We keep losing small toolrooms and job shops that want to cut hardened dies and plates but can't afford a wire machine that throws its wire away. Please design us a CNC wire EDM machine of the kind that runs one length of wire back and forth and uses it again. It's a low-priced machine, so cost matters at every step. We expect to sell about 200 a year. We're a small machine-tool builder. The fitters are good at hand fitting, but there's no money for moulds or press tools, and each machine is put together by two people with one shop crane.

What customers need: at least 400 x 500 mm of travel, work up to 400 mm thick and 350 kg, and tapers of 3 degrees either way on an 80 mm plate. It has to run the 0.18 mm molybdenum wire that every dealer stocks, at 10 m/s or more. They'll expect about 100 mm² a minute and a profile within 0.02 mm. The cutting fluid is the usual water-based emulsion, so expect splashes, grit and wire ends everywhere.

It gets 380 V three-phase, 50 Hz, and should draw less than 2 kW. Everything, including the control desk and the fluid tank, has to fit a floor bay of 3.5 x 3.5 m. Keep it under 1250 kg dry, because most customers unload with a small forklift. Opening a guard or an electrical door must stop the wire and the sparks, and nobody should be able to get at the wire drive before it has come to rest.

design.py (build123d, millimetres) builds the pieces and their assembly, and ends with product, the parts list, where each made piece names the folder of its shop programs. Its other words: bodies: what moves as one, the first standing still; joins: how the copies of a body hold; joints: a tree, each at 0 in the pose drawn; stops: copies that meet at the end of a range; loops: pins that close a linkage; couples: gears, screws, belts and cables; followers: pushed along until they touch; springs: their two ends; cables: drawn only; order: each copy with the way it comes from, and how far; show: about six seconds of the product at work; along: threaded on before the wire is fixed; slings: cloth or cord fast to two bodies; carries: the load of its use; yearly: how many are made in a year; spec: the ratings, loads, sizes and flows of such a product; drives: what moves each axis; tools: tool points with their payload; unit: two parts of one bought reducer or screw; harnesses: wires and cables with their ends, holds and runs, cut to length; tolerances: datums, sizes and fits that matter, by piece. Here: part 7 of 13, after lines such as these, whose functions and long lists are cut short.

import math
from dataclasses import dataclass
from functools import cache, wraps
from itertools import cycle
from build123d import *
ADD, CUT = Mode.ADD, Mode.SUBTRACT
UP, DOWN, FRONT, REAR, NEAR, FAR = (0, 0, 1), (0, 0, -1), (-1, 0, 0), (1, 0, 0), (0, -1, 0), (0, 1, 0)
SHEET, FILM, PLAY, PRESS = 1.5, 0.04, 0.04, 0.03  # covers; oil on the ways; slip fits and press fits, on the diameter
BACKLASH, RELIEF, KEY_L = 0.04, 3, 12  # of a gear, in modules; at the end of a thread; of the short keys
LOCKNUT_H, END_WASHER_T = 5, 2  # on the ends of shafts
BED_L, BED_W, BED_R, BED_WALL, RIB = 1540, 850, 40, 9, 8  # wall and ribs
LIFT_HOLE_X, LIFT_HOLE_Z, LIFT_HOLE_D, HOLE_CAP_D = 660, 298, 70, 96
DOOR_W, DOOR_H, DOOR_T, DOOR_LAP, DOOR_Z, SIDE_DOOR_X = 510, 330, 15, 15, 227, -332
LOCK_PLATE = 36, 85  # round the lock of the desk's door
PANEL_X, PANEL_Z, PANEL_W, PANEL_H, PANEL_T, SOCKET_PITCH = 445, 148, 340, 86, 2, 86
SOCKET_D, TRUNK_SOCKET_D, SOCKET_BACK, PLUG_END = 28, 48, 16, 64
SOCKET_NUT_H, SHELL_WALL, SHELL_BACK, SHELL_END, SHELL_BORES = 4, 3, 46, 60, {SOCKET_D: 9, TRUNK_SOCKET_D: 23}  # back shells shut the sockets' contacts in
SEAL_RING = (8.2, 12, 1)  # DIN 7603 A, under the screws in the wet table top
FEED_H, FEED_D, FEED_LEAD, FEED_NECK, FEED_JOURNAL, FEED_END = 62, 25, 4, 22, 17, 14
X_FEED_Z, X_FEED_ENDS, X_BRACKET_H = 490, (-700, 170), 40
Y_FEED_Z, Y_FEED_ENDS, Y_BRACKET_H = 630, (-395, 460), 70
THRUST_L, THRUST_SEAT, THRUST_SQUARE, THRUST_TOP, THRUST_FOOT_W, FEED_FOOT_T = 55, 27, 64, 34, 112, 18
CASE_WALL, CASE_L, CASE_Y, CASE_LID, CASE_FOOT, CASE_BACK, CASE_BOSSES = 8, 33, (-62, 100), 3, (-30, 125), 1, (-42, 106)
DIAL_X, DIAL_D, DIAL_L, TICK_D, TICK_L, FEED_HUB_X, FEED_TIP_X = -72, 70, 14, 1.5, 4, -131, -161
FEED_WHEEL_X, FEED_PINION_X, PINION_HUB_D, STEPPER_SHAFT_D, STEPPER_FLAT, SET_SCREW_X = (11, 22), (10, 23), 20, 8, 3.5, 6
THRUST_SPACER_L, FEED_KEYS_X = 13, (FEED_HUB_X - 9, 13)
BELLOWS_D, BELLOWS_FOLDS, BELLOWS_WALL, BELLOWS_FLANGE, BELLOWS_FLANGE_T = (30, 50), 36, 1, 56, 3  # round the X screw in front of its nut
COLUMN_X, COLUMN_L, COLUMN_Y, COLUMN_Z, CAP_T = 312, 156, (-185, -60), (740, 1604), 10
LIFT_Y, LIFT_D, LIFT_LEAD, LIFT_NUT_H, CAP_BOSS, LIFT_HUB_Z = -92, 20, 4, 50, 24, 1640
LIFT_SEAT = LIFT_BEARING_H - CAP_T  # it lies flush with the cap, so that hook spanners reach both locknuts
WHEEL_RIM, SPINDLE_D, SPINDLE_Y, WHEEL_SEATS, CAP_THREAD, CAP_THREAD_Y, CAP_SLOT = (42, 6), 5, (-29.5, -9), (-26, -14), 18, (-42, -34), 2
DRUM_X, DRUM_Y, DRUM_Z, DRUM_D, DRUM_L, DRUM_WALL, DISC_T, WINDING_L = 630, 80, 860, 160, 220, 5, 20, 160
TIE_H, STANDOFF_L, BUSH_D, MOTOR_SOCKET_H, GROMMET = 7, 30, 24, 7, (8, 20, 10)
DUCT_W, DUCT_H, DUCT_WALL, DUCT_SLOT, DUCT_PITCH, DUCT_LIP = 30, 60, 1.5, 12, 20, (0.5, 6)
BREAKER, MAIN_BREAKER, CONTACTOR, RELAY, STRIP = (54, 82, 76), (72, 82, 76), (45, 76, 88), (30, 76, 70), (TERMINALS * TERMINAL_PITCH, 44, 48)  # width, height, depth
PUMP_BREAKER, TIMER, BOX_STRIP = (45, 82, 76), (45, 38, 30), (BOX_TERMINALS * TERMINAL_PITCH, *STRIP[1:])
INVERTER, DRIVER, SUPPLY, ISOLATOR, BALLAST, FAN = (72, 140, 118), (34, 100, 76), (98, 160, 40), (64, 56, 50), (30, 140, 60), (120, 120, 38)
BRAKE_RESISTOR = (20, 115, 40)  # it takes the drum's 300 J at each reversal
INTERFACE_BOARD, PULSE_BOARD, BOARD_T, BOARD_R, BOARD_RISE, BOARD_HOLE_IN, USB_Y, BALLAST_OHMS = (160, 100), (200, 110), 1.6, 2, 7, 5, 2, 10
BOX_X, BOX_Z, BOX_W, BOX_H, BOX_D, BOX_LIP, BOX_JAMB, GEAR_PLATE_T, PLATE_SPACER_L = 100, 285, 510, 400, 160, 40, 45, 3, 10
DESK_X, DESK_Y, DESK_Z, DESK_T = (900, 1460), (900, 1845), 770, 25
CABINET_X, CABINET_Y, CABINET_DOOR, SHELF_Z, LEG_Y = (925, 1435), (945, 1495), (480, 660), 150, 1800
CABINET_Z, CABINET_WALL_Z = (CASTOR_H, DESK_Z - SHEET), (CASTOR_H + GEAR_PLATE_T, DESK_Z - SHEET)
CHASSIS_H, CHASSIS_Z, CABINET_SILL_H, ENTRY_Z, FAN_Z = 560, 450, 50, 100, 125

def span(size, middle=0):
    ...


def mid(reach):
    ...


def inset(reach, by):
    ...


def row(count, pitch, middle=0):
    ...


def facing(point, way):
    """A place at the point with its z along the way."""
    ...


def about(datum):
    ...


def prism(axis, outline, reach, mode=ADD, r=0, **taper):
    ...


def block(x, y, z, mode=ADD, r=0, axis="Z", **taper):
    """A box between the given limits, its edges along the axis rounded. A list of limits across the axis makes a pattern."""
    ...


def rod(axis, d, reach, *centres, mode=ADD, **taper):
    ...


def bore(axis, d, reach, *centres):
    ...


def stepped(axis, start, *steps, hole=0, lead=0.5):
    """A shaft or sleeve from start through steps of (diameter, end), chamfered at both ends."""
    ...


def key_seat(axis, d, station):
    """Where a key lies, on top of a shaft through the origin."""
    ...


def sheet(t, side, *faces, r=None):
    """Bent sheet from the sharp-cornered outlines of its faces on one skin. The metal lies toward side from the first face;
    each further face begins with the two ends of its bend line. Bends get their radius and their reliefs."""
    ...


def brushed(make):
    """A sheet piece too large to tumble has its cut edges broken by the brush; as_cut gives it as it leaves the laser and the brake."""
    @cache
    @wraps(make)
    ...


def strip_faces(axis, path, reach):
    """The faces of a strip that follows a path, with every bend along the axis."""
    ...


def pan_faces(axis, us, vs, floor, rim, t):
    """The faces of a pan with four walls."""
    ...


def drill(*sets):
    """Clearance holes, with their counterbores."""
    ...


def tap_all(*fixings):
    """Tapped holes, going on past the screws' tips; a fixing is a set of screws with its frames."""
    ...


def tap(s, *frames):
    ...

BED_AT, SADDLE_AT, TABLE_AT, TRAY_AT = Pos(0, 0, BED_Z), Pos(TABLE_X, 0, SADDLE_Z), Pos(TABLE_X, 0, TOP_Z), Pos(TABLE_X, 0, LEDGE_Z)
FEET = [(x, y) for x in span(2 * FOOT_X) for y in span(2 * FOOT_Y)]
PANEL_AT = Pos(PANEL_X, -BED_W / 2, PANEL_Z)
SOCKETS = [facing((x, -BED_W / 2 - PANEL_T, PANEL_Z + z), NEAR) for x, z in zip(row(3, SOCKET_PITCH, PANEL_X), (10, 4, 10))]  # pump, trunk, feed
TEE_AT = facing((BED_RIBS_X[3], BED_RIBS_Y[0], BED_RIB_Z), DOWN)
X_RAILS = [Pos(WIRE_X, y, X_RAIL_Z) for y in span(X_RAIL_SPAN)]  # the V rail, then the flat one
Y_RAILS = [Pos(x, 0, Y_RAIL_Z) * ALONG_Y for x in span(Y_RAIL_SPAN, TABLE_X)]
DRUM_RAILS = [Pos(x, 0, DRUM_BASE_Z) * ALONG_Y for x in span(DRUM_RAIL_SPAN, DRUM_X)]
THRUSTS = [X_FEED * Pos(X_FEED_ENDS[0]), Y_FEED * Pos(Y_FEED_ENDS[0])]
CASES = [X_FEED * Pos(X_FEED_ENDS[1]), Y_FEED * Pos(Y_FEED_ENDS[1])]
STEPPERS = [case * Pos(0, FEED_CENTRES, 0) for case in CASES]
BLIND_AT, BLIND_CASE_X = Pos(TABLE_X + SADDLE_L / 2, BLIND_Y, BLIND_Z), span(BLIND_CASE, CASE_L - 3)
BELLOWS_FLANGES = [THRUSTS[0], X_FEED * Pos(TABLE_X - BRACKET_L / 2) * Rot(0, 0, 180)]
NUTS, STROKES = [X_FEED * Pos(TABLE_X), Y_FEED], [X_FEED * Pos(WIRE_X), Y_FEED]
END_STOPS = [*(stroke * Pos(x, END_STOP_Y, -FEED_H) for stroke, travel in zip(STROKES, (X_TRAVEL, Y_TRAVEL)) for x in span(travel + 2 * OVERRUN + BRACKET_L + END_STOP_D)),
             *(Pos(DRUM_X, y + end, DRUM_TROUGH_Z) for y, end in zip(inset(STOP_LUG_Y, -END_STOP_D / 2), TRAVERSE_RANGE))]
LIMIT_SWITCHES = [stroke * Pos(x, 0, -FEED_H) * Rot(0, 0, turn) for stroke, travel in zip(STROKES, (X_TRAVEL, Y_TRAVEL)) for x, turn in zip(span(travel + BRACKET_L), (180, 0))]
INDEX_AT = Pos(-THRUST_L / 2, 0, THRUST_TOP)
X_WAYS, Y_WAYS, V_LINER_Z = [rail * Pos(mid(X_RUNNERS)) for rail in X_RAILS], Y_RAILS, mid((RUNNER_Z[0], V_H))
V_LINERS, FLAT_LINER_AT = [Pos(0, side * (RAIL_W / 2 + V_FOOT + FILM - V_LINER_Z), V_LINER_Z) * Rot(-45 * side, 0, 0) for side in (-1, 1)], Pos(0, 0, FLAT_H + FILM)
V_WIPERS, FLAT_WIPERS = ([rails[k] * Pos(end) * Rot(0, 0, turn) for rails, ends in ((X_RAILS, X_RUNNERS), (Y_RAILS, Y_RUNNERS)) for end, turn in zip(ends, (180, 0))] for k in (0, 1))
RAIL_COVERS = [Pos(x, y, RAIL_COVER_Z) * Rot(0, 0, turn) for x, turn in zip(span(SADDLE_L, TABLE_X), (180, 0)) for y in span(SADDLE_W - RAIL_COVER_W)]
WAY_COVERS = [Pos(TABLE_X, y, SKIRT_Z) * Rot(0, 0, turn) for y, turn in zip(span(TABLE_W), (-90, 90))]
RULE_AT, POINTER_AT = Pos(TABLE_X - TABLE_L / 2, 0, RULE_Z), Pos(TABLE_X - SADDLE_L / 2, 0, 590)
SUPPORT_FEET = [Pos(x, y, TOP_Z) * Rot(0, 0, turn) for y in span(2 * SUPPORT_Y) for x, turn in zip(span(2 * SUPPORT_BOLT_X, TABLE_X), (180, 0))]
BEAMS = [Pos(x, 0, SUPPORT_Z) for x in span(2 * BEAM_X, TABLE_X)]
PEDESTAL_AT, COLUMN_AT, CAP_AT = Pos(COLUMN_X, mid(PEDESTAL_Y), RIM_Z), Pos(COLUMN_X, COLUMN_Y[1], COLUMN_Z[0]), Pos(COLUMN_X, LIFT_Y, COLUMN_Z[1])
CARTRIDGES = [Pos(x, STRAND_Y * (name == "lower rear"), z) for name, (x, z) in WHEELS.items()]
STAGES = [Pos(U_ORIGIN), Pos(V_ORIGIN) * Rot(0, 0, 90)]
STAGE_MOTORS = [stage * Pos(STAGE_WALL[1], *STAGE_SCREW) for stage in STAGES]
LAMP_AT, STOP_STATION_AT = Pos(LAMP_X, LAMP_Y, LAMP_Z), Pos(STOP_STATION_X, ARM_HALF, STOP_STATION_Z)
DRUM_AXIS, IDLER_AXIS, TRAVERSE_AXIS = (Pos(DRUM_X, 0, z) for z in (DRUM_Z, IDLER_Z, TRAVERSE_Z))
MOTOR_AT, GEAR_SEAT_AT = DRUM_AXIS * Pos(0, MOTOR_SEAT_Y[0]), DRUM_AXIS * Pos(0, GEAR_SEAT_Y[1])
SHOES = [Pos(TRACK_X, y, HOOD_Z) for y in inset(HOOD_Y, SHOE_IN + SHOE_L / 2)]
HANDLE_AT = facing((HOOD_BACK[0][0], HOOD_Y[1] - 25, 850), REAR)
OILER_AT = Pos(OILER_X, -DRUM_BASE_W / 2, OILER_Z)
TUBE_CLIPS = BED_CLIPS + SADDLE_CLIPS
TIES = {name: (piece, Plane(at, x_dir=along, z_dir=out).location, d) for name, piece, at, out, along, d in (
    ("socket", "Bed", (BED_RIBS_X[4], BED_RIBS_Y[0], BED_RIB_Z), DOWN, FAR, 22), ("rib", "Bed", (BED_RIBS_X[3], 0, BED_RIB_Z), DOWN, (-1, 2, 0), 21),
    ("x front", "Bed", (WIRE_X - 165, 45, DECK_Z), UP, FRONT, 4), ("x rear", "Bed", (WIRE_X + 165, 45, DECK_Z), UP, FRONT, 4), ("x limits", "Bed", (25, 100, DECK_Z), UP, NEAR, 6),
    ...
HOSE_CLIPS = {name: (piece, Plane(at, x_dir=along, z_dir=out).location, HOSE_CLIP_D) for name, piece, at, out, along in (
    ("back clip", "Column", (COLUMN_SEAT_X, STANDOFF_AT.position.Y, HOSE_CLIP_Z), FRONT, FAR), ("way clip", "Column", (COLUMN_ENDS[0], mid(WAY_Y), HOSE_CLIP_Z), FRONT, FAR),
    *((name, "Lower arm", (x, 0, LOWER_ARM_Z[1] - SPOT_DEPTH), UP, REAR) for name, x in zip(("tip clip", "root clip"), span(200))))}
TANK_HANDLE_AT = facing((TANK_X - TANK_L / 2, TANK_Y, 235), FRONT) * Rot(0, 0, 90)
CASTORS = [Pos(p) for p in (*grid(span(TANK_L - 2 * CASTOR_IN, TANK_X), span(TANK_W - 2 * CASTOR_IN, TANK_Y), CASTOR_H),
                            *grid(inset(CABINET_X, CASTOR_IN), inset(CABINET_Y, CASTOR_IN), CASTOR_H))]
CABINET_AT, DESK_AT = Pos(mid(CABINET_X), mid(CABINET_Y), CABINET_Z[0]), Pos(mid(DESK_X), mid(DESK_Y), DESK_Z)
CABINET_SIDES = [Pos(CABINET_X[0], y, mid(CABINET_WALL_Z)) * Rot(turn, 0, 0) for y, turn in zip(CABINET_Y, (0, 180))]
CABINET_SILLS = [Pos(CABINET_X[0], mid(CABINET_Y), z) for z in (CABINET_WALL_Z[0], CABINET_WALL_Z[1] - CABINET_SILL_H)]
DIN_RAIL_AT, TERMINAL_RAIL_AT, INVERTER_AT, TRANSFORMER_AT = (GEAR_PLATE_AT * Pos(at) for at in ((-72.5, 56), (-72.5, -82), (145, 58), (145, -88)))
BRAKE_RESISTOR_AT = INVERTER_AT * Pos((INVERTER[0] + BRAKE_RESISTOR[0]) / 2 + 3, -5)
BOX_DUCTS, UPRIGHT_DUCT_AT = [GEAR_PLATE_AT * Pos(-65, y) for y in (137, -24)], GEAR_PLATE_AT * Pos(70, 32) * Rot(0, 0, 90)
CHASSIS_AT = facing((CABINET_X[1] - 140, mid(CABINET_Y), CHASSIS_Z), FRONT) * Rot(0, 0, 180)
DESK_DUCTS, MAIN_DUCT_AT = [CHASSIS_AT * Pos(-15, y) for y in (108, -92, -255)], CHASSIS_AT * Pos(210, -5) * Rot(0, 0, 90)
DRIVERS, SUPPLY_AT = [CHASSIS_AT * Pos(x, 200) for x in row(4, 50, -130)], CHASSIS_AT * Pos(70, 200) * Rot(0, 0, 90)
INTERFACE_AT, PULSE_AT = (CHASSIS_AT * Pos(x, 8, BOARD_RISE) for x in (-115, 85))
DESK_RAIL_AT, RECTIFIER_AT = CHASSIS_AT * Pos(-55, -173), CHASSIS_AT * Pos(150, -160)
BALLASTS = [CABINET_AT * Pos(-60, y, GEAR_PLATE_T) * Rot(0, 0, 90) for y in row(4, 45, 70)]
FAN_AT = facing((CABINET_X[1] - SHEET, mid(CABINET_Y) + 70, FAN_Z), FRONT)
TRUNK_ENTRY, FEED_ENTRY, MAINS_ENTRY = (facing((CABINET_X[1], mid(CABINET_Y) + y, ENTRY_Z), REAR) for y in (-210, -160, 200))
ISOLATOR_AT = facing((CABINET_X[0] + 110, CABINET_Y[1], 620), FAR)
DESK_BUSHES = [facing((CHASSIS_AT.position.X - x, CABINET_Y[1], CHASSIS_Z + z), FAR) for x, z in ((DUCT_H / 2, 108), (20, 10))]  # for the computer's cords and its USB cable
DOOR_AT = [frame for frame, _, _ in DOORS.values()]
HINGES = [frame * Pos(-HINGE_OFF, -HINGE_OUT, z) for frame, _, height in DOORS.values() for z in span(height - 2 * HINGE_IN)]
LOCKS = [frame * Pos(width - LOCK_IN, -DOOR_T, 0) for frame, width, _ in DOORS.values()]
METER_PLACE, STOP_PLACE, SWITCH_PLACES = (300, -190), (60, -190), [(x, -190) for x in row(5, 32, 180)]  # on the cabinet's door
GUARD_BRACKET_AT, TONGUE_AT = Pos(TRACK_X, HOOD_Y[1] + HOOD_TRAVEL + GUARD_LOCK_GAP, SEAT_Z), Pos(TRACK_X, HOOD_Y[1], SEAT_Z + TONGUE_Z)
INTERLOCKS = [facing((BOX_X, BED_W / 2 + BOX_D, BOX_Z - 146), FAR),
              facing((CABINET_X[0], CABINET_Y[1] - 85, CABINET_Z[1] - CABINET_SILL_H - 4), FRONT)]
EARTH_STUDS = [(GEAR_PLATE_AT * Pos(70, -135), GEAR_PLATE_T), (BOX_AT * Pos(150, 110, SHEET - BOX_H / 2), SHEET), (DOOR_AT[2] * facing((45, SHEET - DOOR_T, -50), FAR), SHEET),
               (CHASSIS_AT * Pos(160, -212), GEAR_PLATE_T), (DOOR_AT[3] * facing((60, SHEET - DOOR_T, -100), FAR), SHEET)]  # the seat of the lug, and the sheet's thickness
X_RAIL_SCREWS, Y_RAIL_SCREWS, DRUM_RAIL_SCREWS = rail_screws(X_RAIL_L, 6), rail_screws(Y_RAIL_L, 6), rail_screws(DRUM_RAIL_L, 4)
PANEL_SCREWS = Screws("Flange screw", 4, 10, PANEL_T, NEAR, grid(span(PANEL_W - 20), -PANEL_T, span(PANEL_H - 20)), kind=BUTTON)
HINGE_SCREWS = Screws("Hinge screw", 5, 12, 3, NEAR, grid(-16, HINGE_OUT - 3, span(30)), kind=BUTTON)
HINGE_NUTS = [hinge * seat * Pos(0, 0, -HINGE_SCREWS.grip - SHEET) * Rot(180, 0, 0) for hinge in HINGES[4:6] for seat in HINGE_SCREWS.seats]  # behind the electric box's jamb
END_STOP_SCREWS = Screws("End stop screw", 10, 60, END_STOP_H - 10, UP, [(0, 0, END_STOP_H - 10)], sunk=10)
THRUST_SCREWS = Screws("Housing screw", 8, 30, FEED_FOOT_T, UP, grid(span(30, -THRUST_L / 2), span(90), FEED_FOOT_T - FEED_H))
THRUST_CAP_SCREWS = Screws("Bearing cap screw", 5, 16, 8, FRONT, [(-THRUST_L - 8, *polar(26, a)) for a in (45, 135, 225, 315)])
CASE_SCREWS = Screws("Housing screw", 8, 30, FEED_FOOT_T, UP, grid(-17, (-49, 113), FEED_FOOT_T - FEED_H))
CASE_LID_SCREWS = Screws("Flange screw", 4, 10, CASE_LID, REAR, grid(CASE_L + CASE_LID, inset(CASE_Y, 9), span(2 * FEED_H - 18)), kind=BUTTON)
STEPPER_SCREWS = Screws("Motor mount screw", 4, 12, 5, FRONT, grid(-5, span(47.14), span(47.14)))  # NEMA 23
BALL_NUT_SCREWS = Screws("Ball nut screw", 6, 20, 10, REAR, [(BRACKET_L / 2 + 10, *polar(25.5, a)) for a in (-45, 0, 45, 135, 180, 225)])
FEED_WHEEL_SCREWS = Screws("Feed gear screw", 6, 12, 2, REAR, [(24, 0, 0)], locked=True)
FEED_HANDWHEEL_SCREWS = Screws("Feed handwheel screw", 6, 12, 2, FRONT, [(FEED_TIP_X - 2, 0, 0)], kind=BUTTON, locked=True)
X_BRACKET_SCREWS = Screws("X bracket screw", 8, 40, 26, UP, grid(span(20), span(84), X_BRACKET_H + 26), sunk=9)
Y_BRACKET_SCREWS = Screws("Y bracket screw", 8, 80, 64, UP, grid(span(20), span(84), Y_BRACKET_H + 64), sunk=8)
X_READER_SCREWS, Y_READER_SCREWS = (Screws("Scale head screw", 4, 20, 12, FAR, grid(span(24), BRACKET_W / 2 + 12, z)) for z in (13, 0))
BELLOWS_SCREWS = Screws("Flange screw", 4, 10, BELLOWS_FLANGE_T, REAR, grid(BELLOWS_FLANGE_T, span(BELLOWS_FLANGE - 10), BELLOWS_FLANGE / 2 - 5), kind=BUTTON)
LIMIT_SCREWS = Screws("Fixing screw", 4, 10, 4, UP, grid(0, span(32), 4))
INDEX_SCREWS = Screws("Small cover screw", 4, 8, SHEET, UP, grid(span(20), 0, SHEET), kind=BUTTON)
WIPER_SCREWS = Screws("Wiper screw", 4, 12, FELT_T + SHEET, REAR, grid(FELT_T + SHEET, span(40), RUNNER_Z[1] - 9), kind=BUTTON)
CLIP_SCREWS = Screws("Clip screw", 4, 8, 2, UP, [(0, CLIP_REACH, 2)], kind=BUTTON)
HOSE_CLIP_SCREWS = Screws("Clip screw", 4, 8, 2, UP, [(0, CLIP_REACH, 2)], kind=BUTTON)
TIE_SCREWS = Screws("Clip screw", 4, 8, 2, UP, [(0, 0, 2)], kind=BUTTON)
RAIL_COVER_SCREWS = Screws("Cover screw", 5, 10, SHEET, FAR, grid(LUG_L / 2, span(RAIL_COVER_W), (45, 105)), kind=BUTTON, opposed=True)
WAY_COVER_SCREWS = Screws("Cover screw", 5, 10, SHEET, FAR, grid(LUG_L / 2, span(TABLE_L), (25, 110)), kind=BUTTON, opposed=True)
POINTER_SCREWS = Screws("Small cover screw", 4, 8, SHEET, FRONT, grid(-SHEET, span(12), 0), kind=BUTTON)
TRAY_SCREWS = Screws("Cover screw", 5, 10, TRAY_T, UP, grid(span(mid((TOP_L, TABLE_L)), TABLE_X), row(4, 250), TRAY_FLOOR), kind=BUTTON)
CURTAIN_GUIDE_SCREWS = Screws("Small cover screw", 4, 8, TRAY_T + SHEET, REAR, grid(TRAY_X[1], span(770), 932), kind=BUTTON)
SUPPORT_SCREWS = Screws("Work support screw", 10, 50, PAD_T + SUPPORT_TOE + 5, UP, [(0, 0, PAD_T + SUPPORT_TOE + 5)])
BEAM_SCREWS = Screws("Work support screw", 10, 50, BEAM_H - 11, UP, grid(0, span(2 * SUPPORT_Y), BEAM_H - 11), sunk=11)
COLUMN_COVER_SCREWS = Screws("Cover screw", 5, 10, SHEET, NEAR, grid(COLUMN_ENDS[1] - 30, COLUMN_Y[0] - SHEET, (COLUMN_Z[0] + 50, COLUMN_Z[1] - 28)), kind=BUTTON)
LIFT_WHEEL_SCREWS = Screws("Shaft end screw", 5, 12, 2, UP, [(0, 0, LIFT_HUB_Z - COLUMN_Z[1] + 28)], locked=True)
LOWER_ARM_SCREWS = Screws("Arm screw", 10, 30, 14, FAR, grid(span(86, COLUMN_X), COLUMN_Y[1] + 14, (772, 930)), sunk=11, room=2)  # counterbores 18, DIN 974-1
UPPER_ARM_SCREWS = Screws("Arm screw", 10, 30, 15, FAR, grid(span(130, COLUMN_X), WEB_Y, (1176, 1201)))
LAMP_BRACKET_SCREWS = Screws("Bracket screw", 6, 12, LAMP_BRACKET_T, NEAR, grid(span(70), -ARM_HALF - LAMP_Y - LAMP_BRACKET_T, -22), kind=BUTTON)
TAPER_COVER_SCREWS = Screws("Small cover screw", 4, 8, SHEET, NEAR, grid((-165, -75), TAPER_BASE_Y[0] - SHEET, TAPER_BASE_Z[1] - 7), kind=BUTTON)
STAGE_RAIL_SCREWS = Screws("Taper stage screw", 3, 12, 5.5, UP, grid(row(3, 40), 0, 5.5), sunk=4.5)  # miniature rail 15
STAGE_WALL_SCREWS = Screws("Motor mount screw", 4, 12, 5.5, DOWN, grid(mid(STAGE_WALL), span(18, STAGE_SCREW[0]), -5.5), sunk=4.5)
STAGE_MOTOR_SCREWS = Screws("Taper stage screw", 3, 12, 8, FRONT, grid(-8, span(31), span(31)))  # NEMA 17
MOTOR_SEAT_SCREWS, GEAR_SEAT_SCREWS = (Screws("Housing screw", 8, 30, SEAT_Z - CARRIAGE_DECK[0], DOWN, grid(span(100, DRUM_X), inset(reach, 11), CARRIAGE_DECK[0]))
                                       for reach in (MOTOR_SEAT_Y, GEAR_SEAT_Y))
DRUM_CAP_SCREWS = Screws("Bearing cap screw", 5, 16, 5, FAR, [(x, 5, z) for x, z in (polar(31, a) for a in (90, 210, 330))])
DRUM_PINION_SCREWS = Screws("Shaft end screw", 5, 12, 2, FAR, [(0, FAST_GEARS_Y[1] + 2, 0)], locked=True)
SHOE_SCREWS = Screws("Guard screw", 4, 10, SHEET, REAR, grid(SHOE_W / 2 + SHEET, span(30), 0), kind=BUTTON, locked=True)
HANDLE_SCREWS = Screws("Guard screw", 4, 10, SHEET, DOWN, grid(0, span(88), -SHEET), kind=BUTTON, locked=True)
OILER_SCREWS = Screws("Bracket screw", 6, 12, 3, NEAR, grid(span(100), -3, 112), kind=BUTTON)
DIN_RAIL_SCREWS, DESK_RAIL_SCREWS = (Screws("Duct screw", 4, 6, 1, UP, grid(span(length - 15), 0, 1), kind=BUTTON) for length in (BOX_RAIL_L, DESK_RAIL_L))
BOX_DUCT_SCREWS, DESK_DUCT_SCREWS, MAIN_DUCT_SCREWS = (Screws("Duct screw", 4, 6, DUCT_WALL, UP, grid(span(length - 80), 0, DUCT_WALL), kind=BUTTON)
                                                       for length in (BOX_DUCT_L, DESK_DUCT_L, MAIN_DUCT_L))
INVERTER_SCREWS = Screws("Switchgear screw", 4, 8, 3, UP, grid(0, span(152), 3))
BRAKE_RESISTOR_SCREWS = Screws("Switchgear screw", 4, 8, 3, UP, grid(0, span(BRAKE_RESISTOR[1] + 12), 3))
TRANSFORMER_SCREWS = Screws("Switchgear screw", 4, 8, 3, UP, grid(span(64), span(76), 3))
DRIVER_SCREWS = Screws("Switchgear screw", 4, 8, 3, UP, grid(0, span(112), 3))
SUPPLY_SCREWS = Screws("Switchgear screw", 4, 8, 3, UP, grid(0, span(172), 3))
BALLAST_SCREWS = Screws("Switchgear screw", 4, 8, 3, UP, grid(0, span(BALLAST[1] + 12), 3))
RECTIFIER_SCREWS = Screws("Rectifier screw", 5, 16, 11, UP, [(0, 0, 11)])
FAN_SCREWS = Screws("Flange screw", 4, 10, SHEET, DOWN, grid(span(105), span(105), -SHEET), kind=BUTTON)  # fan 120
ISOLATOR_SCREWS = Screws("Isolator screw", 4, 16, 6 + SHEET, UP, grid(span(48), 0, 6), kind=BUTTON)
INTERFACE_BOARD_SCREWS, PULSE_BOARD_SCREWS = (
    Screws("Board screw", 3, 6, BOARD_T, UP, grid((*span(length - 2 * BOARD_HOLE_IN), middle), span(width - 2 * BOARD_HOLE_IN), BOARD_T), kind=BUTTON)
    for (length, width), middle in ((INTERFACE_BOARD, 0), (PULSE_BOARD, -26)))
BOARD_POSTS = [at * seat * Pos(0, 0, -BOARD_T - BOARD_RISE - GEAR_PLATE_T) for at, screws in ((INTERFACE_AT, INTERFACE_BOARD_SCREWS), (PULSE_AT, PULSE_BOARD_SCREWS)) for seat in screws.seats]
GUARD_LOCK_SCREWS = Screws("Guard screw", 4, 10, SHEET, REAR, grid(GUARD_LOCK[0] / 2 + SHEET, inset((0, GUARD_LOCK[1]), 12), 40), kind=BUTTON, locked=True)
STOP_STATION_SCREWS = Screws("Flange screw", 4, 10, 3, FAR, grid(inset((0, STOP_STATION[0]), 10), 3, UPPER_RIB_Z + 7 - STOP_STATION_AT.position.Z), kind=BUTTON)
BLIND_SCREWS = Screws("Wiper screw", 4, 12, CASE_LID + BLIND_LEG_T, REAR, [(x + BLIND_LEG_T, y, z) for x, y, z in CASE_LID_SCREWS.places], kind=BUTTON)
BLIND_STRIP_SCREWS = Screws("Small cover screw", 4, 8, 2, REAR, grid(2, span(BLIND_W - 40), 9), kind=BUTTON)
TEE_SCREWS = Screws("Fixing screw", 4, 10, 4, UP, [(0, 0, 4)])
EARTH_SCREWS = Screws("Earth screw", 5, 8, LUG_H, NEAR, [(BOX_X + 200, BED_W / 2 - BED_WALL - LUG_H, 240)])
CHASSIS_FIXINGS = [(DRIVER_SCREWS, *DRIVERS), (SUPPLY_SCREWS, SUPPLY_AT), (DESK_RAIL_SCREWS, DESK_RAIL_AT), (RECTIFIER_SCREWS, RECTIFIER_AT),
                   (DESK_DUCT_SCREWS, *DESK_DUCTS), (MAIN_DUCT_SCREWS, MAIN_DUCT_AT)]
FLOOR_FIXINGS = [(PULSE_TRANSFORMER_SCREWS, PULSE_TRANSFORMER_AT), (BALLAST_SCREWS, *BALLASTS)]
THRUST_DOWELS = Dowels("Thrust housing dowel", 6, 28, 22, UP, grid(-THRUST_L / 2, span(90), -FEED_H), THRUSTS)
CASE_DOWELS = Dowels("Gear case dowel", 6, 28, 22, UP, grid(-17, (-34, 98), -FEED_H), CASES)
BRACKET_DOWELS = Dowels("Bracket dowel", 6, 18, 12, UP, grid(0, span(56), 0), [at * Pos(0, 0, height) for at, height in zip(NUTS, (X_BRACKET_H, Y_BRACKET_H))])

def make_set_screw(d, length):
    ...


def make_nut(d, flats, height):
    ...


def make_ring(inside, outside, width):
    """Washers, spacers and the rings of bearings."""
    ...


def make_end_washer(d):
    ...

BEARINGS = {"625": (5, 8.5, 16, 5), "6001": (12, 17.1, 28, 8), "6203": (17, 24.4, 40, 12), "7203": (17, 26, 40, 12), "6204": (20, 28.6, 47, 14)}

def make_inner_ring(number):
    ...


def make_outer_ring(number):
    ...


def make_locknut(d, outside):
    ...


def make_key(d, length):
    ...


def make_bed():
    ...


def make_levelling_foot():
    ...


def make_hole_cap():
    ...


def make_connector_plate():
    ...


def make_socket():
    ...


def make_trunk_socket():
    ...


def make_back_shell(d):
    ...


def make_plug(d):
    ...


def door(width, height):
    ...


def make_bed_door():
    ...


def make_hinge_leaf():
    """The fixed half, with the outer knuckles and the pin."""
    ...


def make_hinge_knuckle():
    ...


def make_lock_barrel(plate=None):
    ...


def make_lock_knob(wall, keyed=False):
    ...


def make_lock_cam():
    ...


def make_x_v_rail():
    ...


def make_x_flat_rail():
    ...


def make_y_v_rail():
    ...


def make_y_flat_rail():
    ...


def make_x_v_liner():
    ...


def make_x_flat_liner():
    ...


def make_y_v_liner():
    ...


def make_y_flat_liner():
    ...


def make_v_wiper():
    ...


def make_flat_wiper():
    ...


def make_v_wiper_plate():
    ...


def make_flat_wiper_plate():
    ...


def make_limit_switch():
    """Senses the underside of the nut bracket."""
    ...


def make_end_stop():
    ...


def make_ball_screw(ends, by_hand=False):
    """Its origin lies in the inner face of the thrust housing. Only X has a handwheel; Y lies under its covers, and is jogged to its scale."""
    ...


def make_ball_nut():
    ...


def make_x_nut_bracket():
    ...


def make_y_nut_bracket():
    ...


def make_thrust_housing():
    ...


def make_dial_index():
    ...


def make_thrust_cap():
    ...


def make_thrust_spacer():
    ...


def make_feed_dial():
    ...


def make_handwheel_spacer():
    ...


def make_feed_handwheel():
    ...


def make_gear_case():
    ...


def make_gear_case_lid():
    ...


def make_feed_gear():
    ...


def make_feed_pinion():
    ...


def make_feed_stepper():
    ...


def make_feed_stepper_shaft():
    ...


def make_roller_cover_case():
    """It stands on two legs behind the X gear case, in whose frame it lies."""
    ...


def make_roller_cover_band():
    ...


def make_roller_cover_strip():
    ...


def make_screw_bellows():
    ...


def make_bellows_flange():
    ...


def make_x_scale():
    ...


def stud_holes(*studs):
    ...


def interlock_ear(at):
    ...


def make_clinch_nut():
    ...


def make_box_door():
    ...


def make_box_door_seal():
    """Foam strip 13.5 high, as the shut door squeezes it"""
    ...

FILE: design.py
def make_din_rail(length, screws):
    with BuildPart() as rail:
        block(span(length), span(27), (0, 7.5))
        block(span(length), span(35), (6.5, 7.5))  # DIN rail 35 x 7.5
        block(span(length), span(25), (1, 7.5), CUT)
        drill(screws)
    return rail.part


def duct_slots(length):
    return row(length // DUCT_PITCH, DUCT_PITCH)


def make_duct(length, screws, frame=Pos(), tees=()):
    """Its fingers are broken out where other ducts join it."""
    with BuildPart() as duct:
        block(span(length), span(DUCT_W), (0, DUCT_H))
        block(span(length), span(DUCT_W - 2 * DUCT_WALL), (DUCT_WALL, DUCT_H - DUCT_LIP[1]), CUT)
        block(span(length), span(DUCT_W - 2 * DUCT_WALL - 2 * DUCT_LIP[0]), (DUCT_WALL, DUCT_H), CUT)
        block([span(DUCT_SLOT, x) for x in duct_slots(length)], span(DUCT_W), (12, DUCT_H), CUT)
        for tee in tees:
            block(tuple(sorted(duct_slots(length), key=lambda x: abs(x - (frame.inverse() * tee).position.X))[:2]), (0, DUCT_W), (12, DUCT_H), CUT)
        drill(screws)
    return duct.part


def make_duct_lid(length):
    wall, lip, catch = DUCT_W / 2 - DUCT_WALL, DUCT_W / 2 - DUCT_WALL - DUCT_LIP[0], DUCT_H - DUCT_LIP[1]
    hook = [(lip, DUCT_H), (lip, catch), (wall, catch), (lip, catch - 2), (lip - 1, catch - 2), (lip - 1, DUCT_H)]
    with BuildPart() as lid:
        block(span(length), span(DUCT_W), (DUCT_H, DUCT_H + DUCT_WALL))
        prism("X", hook, span(length))
        mirror(about=Plane.XZ)
    return lid.part


@cache
def make_rail_device(width, height, depth):
    """A breaker, contactor, relay or terminal strip that clips on a DIN rail."""
    with BuildPart() as device:
        block(span(width), span(height), (4, 0.7 * depth))
        block(span(width), span(0.55 * height), (0.7 * depth, depth))
        prism("X", [(-17.5, 4), (-17, 6.5), (-17.5, 6.5), (-17.5, 24), (-16.5, 24), (-16.5, 7.5), (17.5, 7.5), (17.5, 6.5), (17, 6.5), (17.5, 4)], span(width), CUT)
        block(span(width), (-20.5, -19), (4, 24), CUT)  # frees the latch
    return device.part


def make_drum_contactor():
    """With its off-delay timer on the front."""
    with BuildPart() as contactor:
        add(make_rail_device(*CONTACTOR))
        block(span(TIMER[0]), span(TIMER[1]), (CONTACTOR[2], CONTACTOR[2] + TIMER[2]))
    return contactor.part


def panel_unit(width, height, depth, screws):
    """A bought unit on a base plate with ears."""
    block(span(width), span(height + 24), (0, screws.grip), r=3)
    block(span(width), span(height), (screws.grip, depth), r=3)
    drill(screws)


def make_brake_resistor():
    with BuildPart() as resistor:
        panel_unit(*BRAKE_RESISTOR, BRAKE_RESISTOR_SCREWS)
    return resistor.part


def make_inverter():
    with BuildPart() as inverter:
        panel_unit(*INVERTER, INVERTER_SCREWS)
        block(span(50), (5, 60), (118, 122), r=3)
    return inverter.part


def make_transformer(width, screws):
    depth = screws.places[-1][1] * 2 - 14
    with BuildPart() as transformer:
        block(span(width), span(depth + 28), (0, screws.grip), r=3)
        block(span(width), span(depth / 2), (screws.grip, 0.9 * width))
        block(span(0.64 * width), span(depth), (0.18 * width, 0.74 * width), r=0.15 * width)
        block([span(10, x) for x in (-12, 0, 12)], (depth / 4, depth / 2 - 2), (0.74 * width, 0.88 * width))  # fuse holders
        drill(screws)
    return transformer.part


@cache
def make_stepper_driver():
    with BuildPart() as driver:
        panel_unit(*DRIVER, DRIVER_SCREWS)
    return driver.part


def make_power_supply():
    with BuildPart() as supply:
        panel_unit(*SUPPLY, SUPPLY_SCREWS)
    return supply.part


def circuit_board(size, screws):
    block(*map(span, size), (0, BOARD_T), r=BOARD_R)
    bore("Z", 3.2, (0, BOARD_T), *(at[:2] for at in screws.places))


def make_interface_board():
    with BuildPart() as board:
        circuit_board(INTERFACE_BOARD, INTERFACE_BOARD_SCREWS)
    return board.part


def make_pulse_board():
    with BuildPart() as board:
        circuit_board(PULSE_BOARD, PULSE_BOARD_SCREWS)
    return board.part


def make_rectifier():
    with BuildPart() as bridge:
        block(span(28.5), span(28.5), (0, RECTIFIER_SCREWS.grip), r=3)
        block([span(6.3, x) for x in span(17)], [span(0.8, y) for y in span(17)], (RECTIFIER_SCREWS.grip, 22))  # tabs 6.3
        drill(RECTIFIER_SCREWS)
    return bridge.part


@cache
def make_ballast_resistor():
    width, length, height = BALLAST
    with BuildPart() as resistor:
        panel_unit(*BALLAST, BALLAST_SCREWS)
        block([span(4, x) for x in span(width)], span(length), [span(4, z) for z in row(6, 8, height / 2 + 2)], CUT, axis="Y")
    return resistor.part


def make_fan():
    width, _, depth = FAN
    with BuildPart() as fan:
        block(span(width), span(width), (0, depth), r=7)
        bore("Z", width - 4, (0, depth))
        with PolarLocations(0, 4, 45):
            block((0, width / 2), span(6), (depth - 3, depth))
        stepped("Z", 6, (40, depth - 3), (54, depth), lead=0)
        for ring in row(3, 16, 86):  # finger guard
            stepped("Z", depth - 2, (ring + 2, depth), hole=ring - 2, lead=0)
        tap(FAN_SCREWS)
    return fan.part


def make_fan_rotor():
    with BuildPart() as rotor:
        rod("Z", 54, (3, FAN[2] - 3.1))
        with PolarLocations(39, 5), Locations(Pos(0, 0, 18) * Rot(35, 0, 0)):
            Box(32, 34, 1.5)
        bore("Z", 40.1, (5.9, FAN[2]))
    return rotor.part


def make_isolator():
    width, height, depth = ISOLATOR
    with BuildPart() as isolator:
        block(span(width), span(height), (-SHEET - depth, -SHEET), r=4)
        bore("Z", 8, (-20, 0))
        tap(ISOLATOR_SCREWS)
    return isolator.part


def make_isolator_handle():
    with BuildPart() as handle:
        block(span(64), span(64), (0, ISOLATOR_SCREWS.grip - SHEET), r=5)
        stepped("Z", -20, (8, 0), (38, 14))
        block(span(10), span(48), (14, 32), r=4)
        bore("X", 8, span(10), (14, 23))  # for a padlock
        drill(ISOLATOR_SCREWS)
    return handle.part


@brushed
def make_cabinet_side():
    depth = CABINET_X[1] - CABINET_X[0] - SHEET
    with BuildPart() as side:
        sheet(SHEET, REAR, *strip_faces("Z", [(0, 45), (0, 0), (depth, 0), (depth, 20)], span(CABINET_WALL_Z[1] - CABINET_WALL_Z[0])))
    return side.part


@brushed
def make_isolator_side():
    with BuildPart() as side:
        add(make_cabinet_side.as_cut())
        with about(CABINET_SIDES[1]):
            with Locations(ISOLATOR_AT):
                bore("Z", 12, (-SHEET, 0))
                drill(ISOLATOR_SCREWS)
            with Locations(*DESK_BUSHES):
                bore("Z", BUSH_D, (-SHEET, 0))
    return side.part


@brushed
def make_cabinet_back():
    x = (CABINET_X[1] - SHEET, CABINET_X[1])
    with BuildPart() as back, about(CABINET_AT):
        block(x, inset(CABINET_Y, SHEET), CABINET_WALL_Z, r=2, axis="X")
        block(x, [span(80, y) for y in row(4, 100, mid(CABINET_Y))], [span(5, z) for z in row(7, 14, 690)], CUT, r=2, axis="X")  # the warm air leaves here
        block(x, span(92, FAN_AT.position.Y), [span(6, z) for z in row(11, 9, FAN_Z)], CUT, r=2, axis="X")  # the fan's grille
        for entry, d in ((TRUNK_ENTRY, 32), (FEED_ENTRY, 16), (MAINS_ENTRY, 16)):
            with Locations(entry):
                bore("Z", d + 0.2, (-SHEET, 0))
        with Locations(FAN_AT):
            drill(FAN_SCREWS)
    return back.part


@brushed
def make_cabinet_floor():
    with BuildPart() as floor:
        with about(CABINET_AT):
            block(CABINET_X, CABINET_Y, (CABINET_Z[0], CABINET_Z[0] + GEAR_PLATE_T), r=3)
            with Locations(*CASTORS[4:]):
                bore("Z", 8.5, (0, GEAR_PLATE_T))
            tap_all(*FLOOR_FIXINGS)
    return floor.part


@brushed
def make_cabinet_sill():
    with BuildPart() as sill:
        block((0, SHEET), span(CABINET_Y[1] - CABINET_Y[0] - 90), (0, CABINET_SILL_H))
    return sill.part


@brushed
def make_cabinet_lintel():
    with BuildPart() as lintel:
        add(make_cabinet_sill.as_cut())
        with about(CABINET_SILLS[1]):
            interlock_ear(INTERLOCKS[1] * Rot(0, 0, 180))
    return lintel.part


@brushed
def make_chassis_plate():
    with BuildPart() as plate:
        block(span(CABINET_Y[1] - CABINET_Y[0] - 2 * SHEET), span(CHASSIS_H), (-GEAR_PLATE_T, 0))
        with about(CHASSIS_AT):
            tap_all(*CHASSIS_FIXINGS)
            stud_holes(EARTH_STUDS[3])
            with Locations(*BOARD_POSTS):
                bore("Z", 4.2, (0, GEAR_PLATE_T))
    return plate.part


@brushed
def make_desk_top():
    with BuildPart() as top, about(DESK_AT):
        sheet(SHEET, DOWN, *pan_faces("Z", DESK_X, DESK_Y, DESK_Z, DESK_Z - DESK_T, SHEET))
    return top.part


@brushed
def make_desk_leg():
    half = (CABINET_X[1] - CABINET_X[0]) / 2
    with BuildPart() as leg:
        sheet(SHEET, REAR, *strip_faces("Z", [(-half, 25), (-half, 0), (half, 0), (half, 25)], (0, CABINET_Z[1])))
    return leg.part


@brushed
def make_desk_shelf():
    half = (CABINET_X[1] - CABINET_X[0]) / 2 - 5
    with BuildPart() as shelf:
        sheet(SHEET, REAR, *strip_faces("Y", [(-half, -25), (-half, 0), (half, 0), (half, -25)], span(LEG_Y - CABINET_Y[1])))
    return shelf.part


def make_computer():
    with BuildPart() as computer:
        block(span(400), span(185), (0, 365), r=8, axis="Y")
        block((-200, -198), span(148), [(300, 340), (252, 292)], CUT, axis="X")
        rod("X", 18, (-202, -200), (0, 170))
    return computer.part


def make_monitor():
    with BuildPart() as monitor:
        stepped("Z", 0, (190, 14), lead=4)
        block((10, 35), span(60), (14, 220), r=6)
        block((-25, 12), span(385), (90, 400), r=6, axis="X")
        block((-25, -22), span(345), (112, 382), CUT)
    return monitor.part


def make_keyboard():
    with BuildPart() as keyboard:
        block(span(140), span(440), (0, 16), r=6)
        block([span(15, x) for x in row(6, 19)], [span(15, y) for y in row(21, 19)], (16, 23))
    return keyboard.part


def make_mouse():
    with BuildPart() as mouse:
        block(span(105), span(62), (0, 34), r=28)
        fillet(mouse.edges().group_by(Axis.Z)[-1], 22)
    return mouse.part


def on_cabinet_door(place):
    return DOOR_AT[3] * facing((place[0], -DOOR_T, place[1]), NEAR)


@brushed
def make_cabinet_door():
    with BuildPart() as panel:
        door(*CABINET_DOOR)
        block(span(68.4, METER_PLACE[0]), (-DOOR_T, 0), span(38.4, METER_PLACE[1]), CUT)
        bore("Y", 22.5, (-DOOR_T, 0), STOP_PLACE)  # 22 hole
        bore("Y", 16.2, (-DOOR_T, 0), *SWITCH_PLACES)  # 16 holes
        with about(DOOR_AT[3]):
            stud_holes(EARTH_STUDS[4])
    return panel.part


def make_meter():
    with BuildPart() as meter:
        block(span(76), span(44), (0, 5), r=2)
        block(span(60), span(28), (4, 5), CUT)
        block(span(68.4), span(38), (-24, 0))
    return meter.part


@cache
def make_selector_switch():
    with BuildPart() as switch:
        stepped("Z", -28, (16, 0), (20, 6))  # 16 device
        block(span(5), span(18), (6, 18), r=2)
    return switch.part


def along_x(frame, x):
    return frame * facing((x, 0, 0), REAR)


def along_y(frame, y):
    return frame * facing((0, y, 0), FAR)


def behind(at, depth, wall=SHEET):
    """The place of a nut on the far side of a wall."""
    return at * Pos(0, 0, -wall - depth)


# ---------------------------------------------------------------- assembly

THRUST_BEARINGS = [along_x(at, -THRUST_SEAT - k * BEARINGS["7203"][3]) for at in THRUSTS for k in (1, 2)]
THRUST_SPACERS, TAIL_BEARINGS = [at * Pos(0, 0, -THRUST_SPACER_L) for at in THRUST_BEARINGS[1::2]], [along_x(at, -BEARINGS["6203"][3] / 2) for at in CASES]
WHEEL_BEARINGS = [along_y(at, y) for at in CARTRIDGES for y in (WHEEL_SEATS[1], WHEEL_SEATS[0] - BEARINGS["625"][3])]
LIFT_BEARING_AT, LIFT_WHEEL_AT, DRUM_AT = CAP_AT * Pos(0, 0, -LIFT_SEAT), Pos(COLUMN_X, LIFT_Y, LIFT_HUB_Z), DRUM_AXIS * Pos(0, DRUM_Y)

TIE_MOUNTS, HOSE_CLIP_PLACES = ([at for _, at, _ in holds.values()] for holds in (TIES, HOSE_CLIPS))
SELECTORS = [on_cabinet_door(place) for place in SWITCH_PLACES]

# Like screws that serve in several places are one piece: its sets, each with its frames, in the order of the copies' numbers
SHARED_SCREWS = {
    "Rail screw": [(X_RAIL_SCREWS, *X_RAILS), (Y_RAIL_SCREWS, *Y_RAILS), (DRUM_RAIL_SCREWS, *DRUM_RAILS)],
    "Housing screw": [(THRUST_SCREWS, *THRUSTS), (CASE_SCREWS, *CASES), (MOTOR_SEAT_SCREWS,), (GEAR_SEAT_SCREWS,)],
    "Bearing cap screw": [(THRUST_CAP_SCREWS, *THRUSTS), (DRUM_CAP_SCREWS, GEAR_SEAT_AT)],
    "Scale head screw": [(X_READER_SCREWS, NUTS[0]), (Y_READER_SCREWS, NUTS[1])],
    "Arm screw": [(LOWER_ARM_SCREWS,), (UPPER_ARM_SCREWS,)],
    "Cover screw": [(RAIL_COVER_SCREWS, *RAIL_COVERS), (WAY_COVER_SCREWS, *WAY_COVERS), (TRAY_SCREWS,), (COLUMN_COVER_SCREWS,)],
    "Clip screw": [(CLIP_SCREWS, *TUBE_CLIPS), (HOSE_CLIP_SCREWS, *HOSE_CLIP_PLACES), (TIE_SCREWS, *TIE_MOUNTS)],
    "Switchgear screw": [(INVERTER_SCREWS, INVERTER_AT), (BRAKE_RESISTOR_SCREWS, BRAKE_RESISTOR_AT), (TRANSFORMER_SCREWS, TRANSFORMER_AT),
                         (DRIVER_SCREWS, *DRIVERS), (SUPPLY_SCREWS, SUPPLY_AT), (BALLAST_SCREWS, *BALLASTS)],
    "Flange screw": [(PANEL_SCREWS, PANEL_AT), (CASE_LID_SCREWS, CASES[1]), (BELLOWS_SCREWS, *BELLOWS_FLANGES), (FAN_SCREWS, FAN_AT), (STOP_STATION_SCREWS, STOP_STATION_AT)],
    "Motor mount screw": [(STEPPER_SCREWS, *STEPPERS), (STAGE_WALL_SCREWS, *STAGES)],
    "Fixing screw": [(LIMIT_SCREWS, *LIMIT_SWITCHES), (TEE_SCREWS, TEE_AT)],
    "Small cover screw": [(CURTAIN_GUIDE_SCREWS,), (TAPER_COVER_SCREWS,), (BLIND_STRIP_SCREWS, BLIND_AT), (INDEX_SCREWS, THRUSTS[0] * INDEX_AT), (POINTER_SCREWS, POINTER_AT)],
    "Wiper screw": [(WIPER_SCREWS, *V_WIPERS, *FLAT_WIPERS), (BLIND_SCREWS, CASES[0])],
    "Work support screw": [(SUPPORT_SCREWS, *SUPPORT_FEET), (BEAM_SCREWS, *BEAMS)],
    "Shaft end screw": [(LIFT_WHEEL_SCREWS, CAP_AT), (DRUM_PINION_SCREWS, DRUM_AXIS)],
    "Bracket screw": [(LAMP_BRACKET_SCREWS, LAMP_AT), (OILER_SCREWS, OILER_AT)],
    "Taper stage screw": [(STAGE_RAIL_SCREWS, *STAGES), (STAGE_MOTOR_SCREWS, *STAGE_MOTORS)],
    "Guard screw": [(SHOE_SCREWS, *SHOES), (GUARD_LOCK_SCREWS, GUARD_BRACKET_AT), (HANDLE_SCREWS, HANDLE_AT, TANK_HANDLE_AT)],
    "Duct screw": [(BOX_DUCT_SCREWS, *BOX_DUCTS, UPRIGHT_DUCT_AT), (DESK_DUCT_SCREWS, *DESK_DUCTS), (MAIN_DUCT_SCREWS, MAIN_DUCT_AT), (DIN_RAIL_SCREWS, DIN_RAIL_AT, TERMINAL_RAIL_AT), (DESK_RAIL_SCREWS, DESK_RAIL_AT)],
    "Board screw": [(INTERFACE_BOARD_SCREWS, INTERFACE_AT), (PULSE_BOARD_SCREWS, PULSE_AT)],
}


def shared_screws(name):
    return [copy for screws, *frames in SHARED_SCREWS[name] for copy in screws.copies(*frames)]


def copies_before(screws):
    uses = SHARED_SCREWS.get(screws.name, [(screws,)])
    return sum(len(other.places) * max(len(frames), 1) for other, *frames in uses[:[use[0] is screws for use in uses].index(True)])


if __name__ == "__main__":
    assembly = Compound(children=[
        BED_AT * make_bed(),  # Bed-1
        *[Pos(x, y) * make_levelling_foot() for x, y in FEET],  # Levelling foot
        *[facing((x, y, LIFT_HOLE_Z), way) * make_hole_cap() for y, way in zip(span(BED_W), (NEAR, FAR)) for x in span(2 * LIFT_HOLE_X)],  # Hole cap
        PANEL_AT * make_connector_plate(),  # Connector plate-1
        *[at * make_socket() for at in SOCKETS[::2]],  # Socket
        *[behind(at, SOCKET_NUT_H, PANEL_T) * make_nut(SOCKET_D, 34, SOCKET_NUT_H) for at in SOCKETS[::2]],  # Socket nut
        *[at * make_back_shell(SOCKET_D) for at in SOCKETS[::2]],  # Back shell
        *[at * make_plug(SOCKET_D) for at in SOCKETS[::2]],  # Plug
        SOCKETS[1] * make_trunk_socket(),  # Trunk socket-1
        behind(SOCKETS[1], SOCKET_NUT_H, PANEL_T) * make_nut(TRUNK_SOCKET_D, 52, SOCKET_NUT_H),  # Trunk socket nut-1
        SOCKETS[1] * make_back_shell(TRUNK_SOCKET_D),  # Trunk back shell-1
        SOCKETS[1] * make_plug(TRUNK_SOCKET_D),  # Trunk plug-1
        *EARTH_SCREWS.copies(),  # Earth screw

        *[at * make_bed_door() for at in DOOR_AT[:2]],  # Bed door
        DOOR_AT[2] * make_box_door(),  # Box door-1
        DOOR_AT[2] * make_box_door_seal(),  # Box door seal-1
        DOOR_AT[3] * make_cabinet_door(),  # Cabinet door-1
        *[at * make_hinge_leaf() for at in HINGES],  # Hinge leaf
        *[at * make_hinge_knuckle() for at in HINGES],  # Hinge knuckle
        *HINGE_SCREWS.copies(*HINGES[:6]),  # Hinge screw
        *[at * make_clinch_nut() for at in HINGE_NUTS],  # Clinch nut
        *[at * make_lock_barrel() for at in LOCKS[:3]],  # Lock barrel
        LOCKS[3] * make_lock_barrel(LOCK_PLATE),  # Plate lock barrel-1
        *[along_y(at, SHEET) * make_nut(19, 24, 4) for at in LOCKS],  # Lock nut
        *[at * make_lock_knob(BED_WALL) for at in LOCKS[:2]],  # Long lock knob
        *[at * make_lock_knob(SHEET, keyed=True) for at in LOCKS[2:]],  # Short lock knob
        *[at * Pos(0, DOOR_T + wall + 0.2) * make_lock_cam() for at, wall in zip(LOCKS, (BED_WALL, BED_WALL, SHEET, SHEET))],  # Lock cam

        X_RAILS[0] * make_x_v_rail(),  # X V rail-1
        X_RAILS[1] * make_x_flat_rail(),  # X flat rail-1
        *shared_screws("Rail screw"),  # Rail screw
        Y_RAILS[0] * make_y_v_rail(),  # Y V rail-1
        Y_RAILS[1] * make_y_flat_rail(),  # Y flat rail-1
        *[X_WAYS[0] * at * make_x_v_liner() for at in V_LINERS],  # X V liner
        X_WAYS[1] * FLAT_LINER_AT * make_x_flat_liner(),  # X flat liner-1
        *[Y_WAYS[0] * at * make_y_v_liner() for at in V_LINERS],  # Y V liner
        Y_WAYS[1] * FLAT_LINER_AT * make_y_flat_liner(),  # Y flat liner-1
        *[at * make_v_wiper() for at in V_WIPERS],  # V wiper
        *[at * make_v_wiper_plate() for at in V_WIPERS],  # V wiper plate
        *[at * make_flat_wiper() for at in FLAT_WIPERS],  # Flat wiper
        *[at * make_flat_wiper_plate() for at in FLAT_WIPERS],  # Flat wiper plate
        *shared_screws("Wiper screw"),  # Wiper screw
        *[at * make_end_stop() for at in END_STOPS],  # End stop
        *END_STOP_SCREWS.copies(*END_STOPS),  # End stop screw
        *[at * make_limit_switch() for at in LIMIT_SWITCHES],  # Limit switch
        *shared_screws("Fixing screw"),  # Fixing screw

        THRUSTS[0] * make_ball_screw(X_FEED_ENDS, by_hand=True),  # X ball screw-1
        THRUSTS[1] * make_ball_screw(Y_FEED_ENDS),  # Y ball screw-1
        NUTS[0] * make_ball_nut(),  # X ball nut-1
        NUTS[1] * make_ball_nut(),  # Y ball nut-1
        *BALL_NUT_SCREWS.copies(*NUTS),  # Ball nut screw
        NUTS[0] * make_x_nut_bracket(),  # X nut bracket-1
        NUTS[1] * make_y_nut_bracket(),  # Y nut bracket-1
        *X_BRACKET_SCREWS.copies(NUTS[0]),  # X bracket screw
        *Y_BRACKET_SCREWS.copies(NUTS[1]),  # Y bracket screw
        *[NUTS[1] * behind(seat, SEAL_RING[2], 0) * make_ring(*SEAL_RING) for seat in Y_BRACKET_SCREWS.seats],  # Sealing washer
        *BRACKET_DOWELS.copies(),  # Bracket dowel
        *[at * make_thrust_housing() for at in THRUSTS],  # Thrust housing
        *shared_screws("Housing screw"),  # Housing screw
        *THRUST_DOWELS.copies(),  # Thrust housing dowel
        *[at * make_outer_ring("7203") for at in THRUST_BEARINGS],  # Thrust bearing outer ring
        *[at * make_inner_ring("7203") for at in THRUST_BEARINGS],  # Thrust bearing inner ring
        *[at * make_thrust_cap() for at in THRUSTS],  # Thrust cap
        *shared_screws("Bearing cap screw"),  # Bearing cap screw
        *[at * make_thrust_spacer() for at in THRUST_SPACERS],  # Thrust spacer
        *[at * Pos(0, 0, -LOCKNUT_H) * make_locknut(FEED_JOURNAL, 28) for at in THRUST_SPACERS],  # Feed locknut
        THRUSTS[0] * Pos(DIAL_X) * make_feed_dial(),  # Feed dial-1
        THRUSTS[0] * INDEX_AT * make_dial_index(),  # Dial index-1
        along_x(THRUSTS[0], FEED_HUB_X) * make_handwheel_spacer(),  # Handwheel spacer-1
        THRUSTS[0] * Pos(FEED_HUB_X) * make_feed_handwheel(),  # Feed handwheel-1
        THRUSTS[0] * key_seat("X", FEED_END, FEED_KEYS_X[0]) * make_key(FEED_END, KEY_L),  # Feed key-1
        along_x(THRUSTS[0], FEED_TIP_X - END_WASHER_T) * make_end_washer(6),  # Feed end washer-1
        *FEED_HANDWHEEL_SCREWS.copies(THRUSTS[0]),  # Feed handwheel screw
        *[at * make_gear_case() for at in CASES],  # Gear case
        *CASE_DOWELS.copies(),  # Gear case dowel
        *[at * make_outer_ring("6203") for at in TAIL_BEARINGS],  # Tail bearing outer ring
        *[at * make_inner_ring("6203") for at in TAIL_BEARINGS],  # Tail bearing inner ring
        *[at * make_feed_gear() for at in CASES],  # Feed gear
        *[at * key_seat("X", FEED_END, FEED_KEYS_X[1]) * make_key(FEED_END, KEY_L) for at in CASES],  # Feed key
        *[along_x(at, FEED_WHEEL_X[1]) * make_end_washer(6) for at in CASES],  # Feed end washer
        *FEED_WHEEL_SCREWS.copies(*CASES),  # Feed gear screw
        *[at * Pos(CASE_L) * make_gear_case_lid() for at in CASES],  # Gear case lid
        CASES[0] * make_roller_cover_case(),  # Roller cover case-1
        BLIND_AT * make_roller_cover_band(),  # Roller cover band-1
        BLIND_AT * make_roller_cover_strip(),  # Roller cover strip-1
        THRUSTS[0] * Pos(BELLOWS_FLANGE_T) * make_screw_bellows(),  # Screw bellows-1
        *[at * make_bellows_flange() for at in BELLOWS_FLANGES],  # Bellows flange
        *shared_screws("Flange screw"),  # Flange screw
        *[at * make_feed_stepper() for at in STEPPERS],  # Feed stepper
        *[at * make_feed_stepper_shaft() for at in STEPPERS],  # Feed stepper shaft
        *shared_screws("Motor mount screw"),  # Motor mount screw
        *[at * make_feed_pinion() for at in STEPPERS],  # Feed pinion
        *[at * Pos(SET_SCREW_X, 0, STEPPER_FLAT + 6) * make_set_screw(4, 6) for at in STEPPERS],  # Feed pinion set screw
        STROKES[0] * make_x_scale(),  # X scale-1
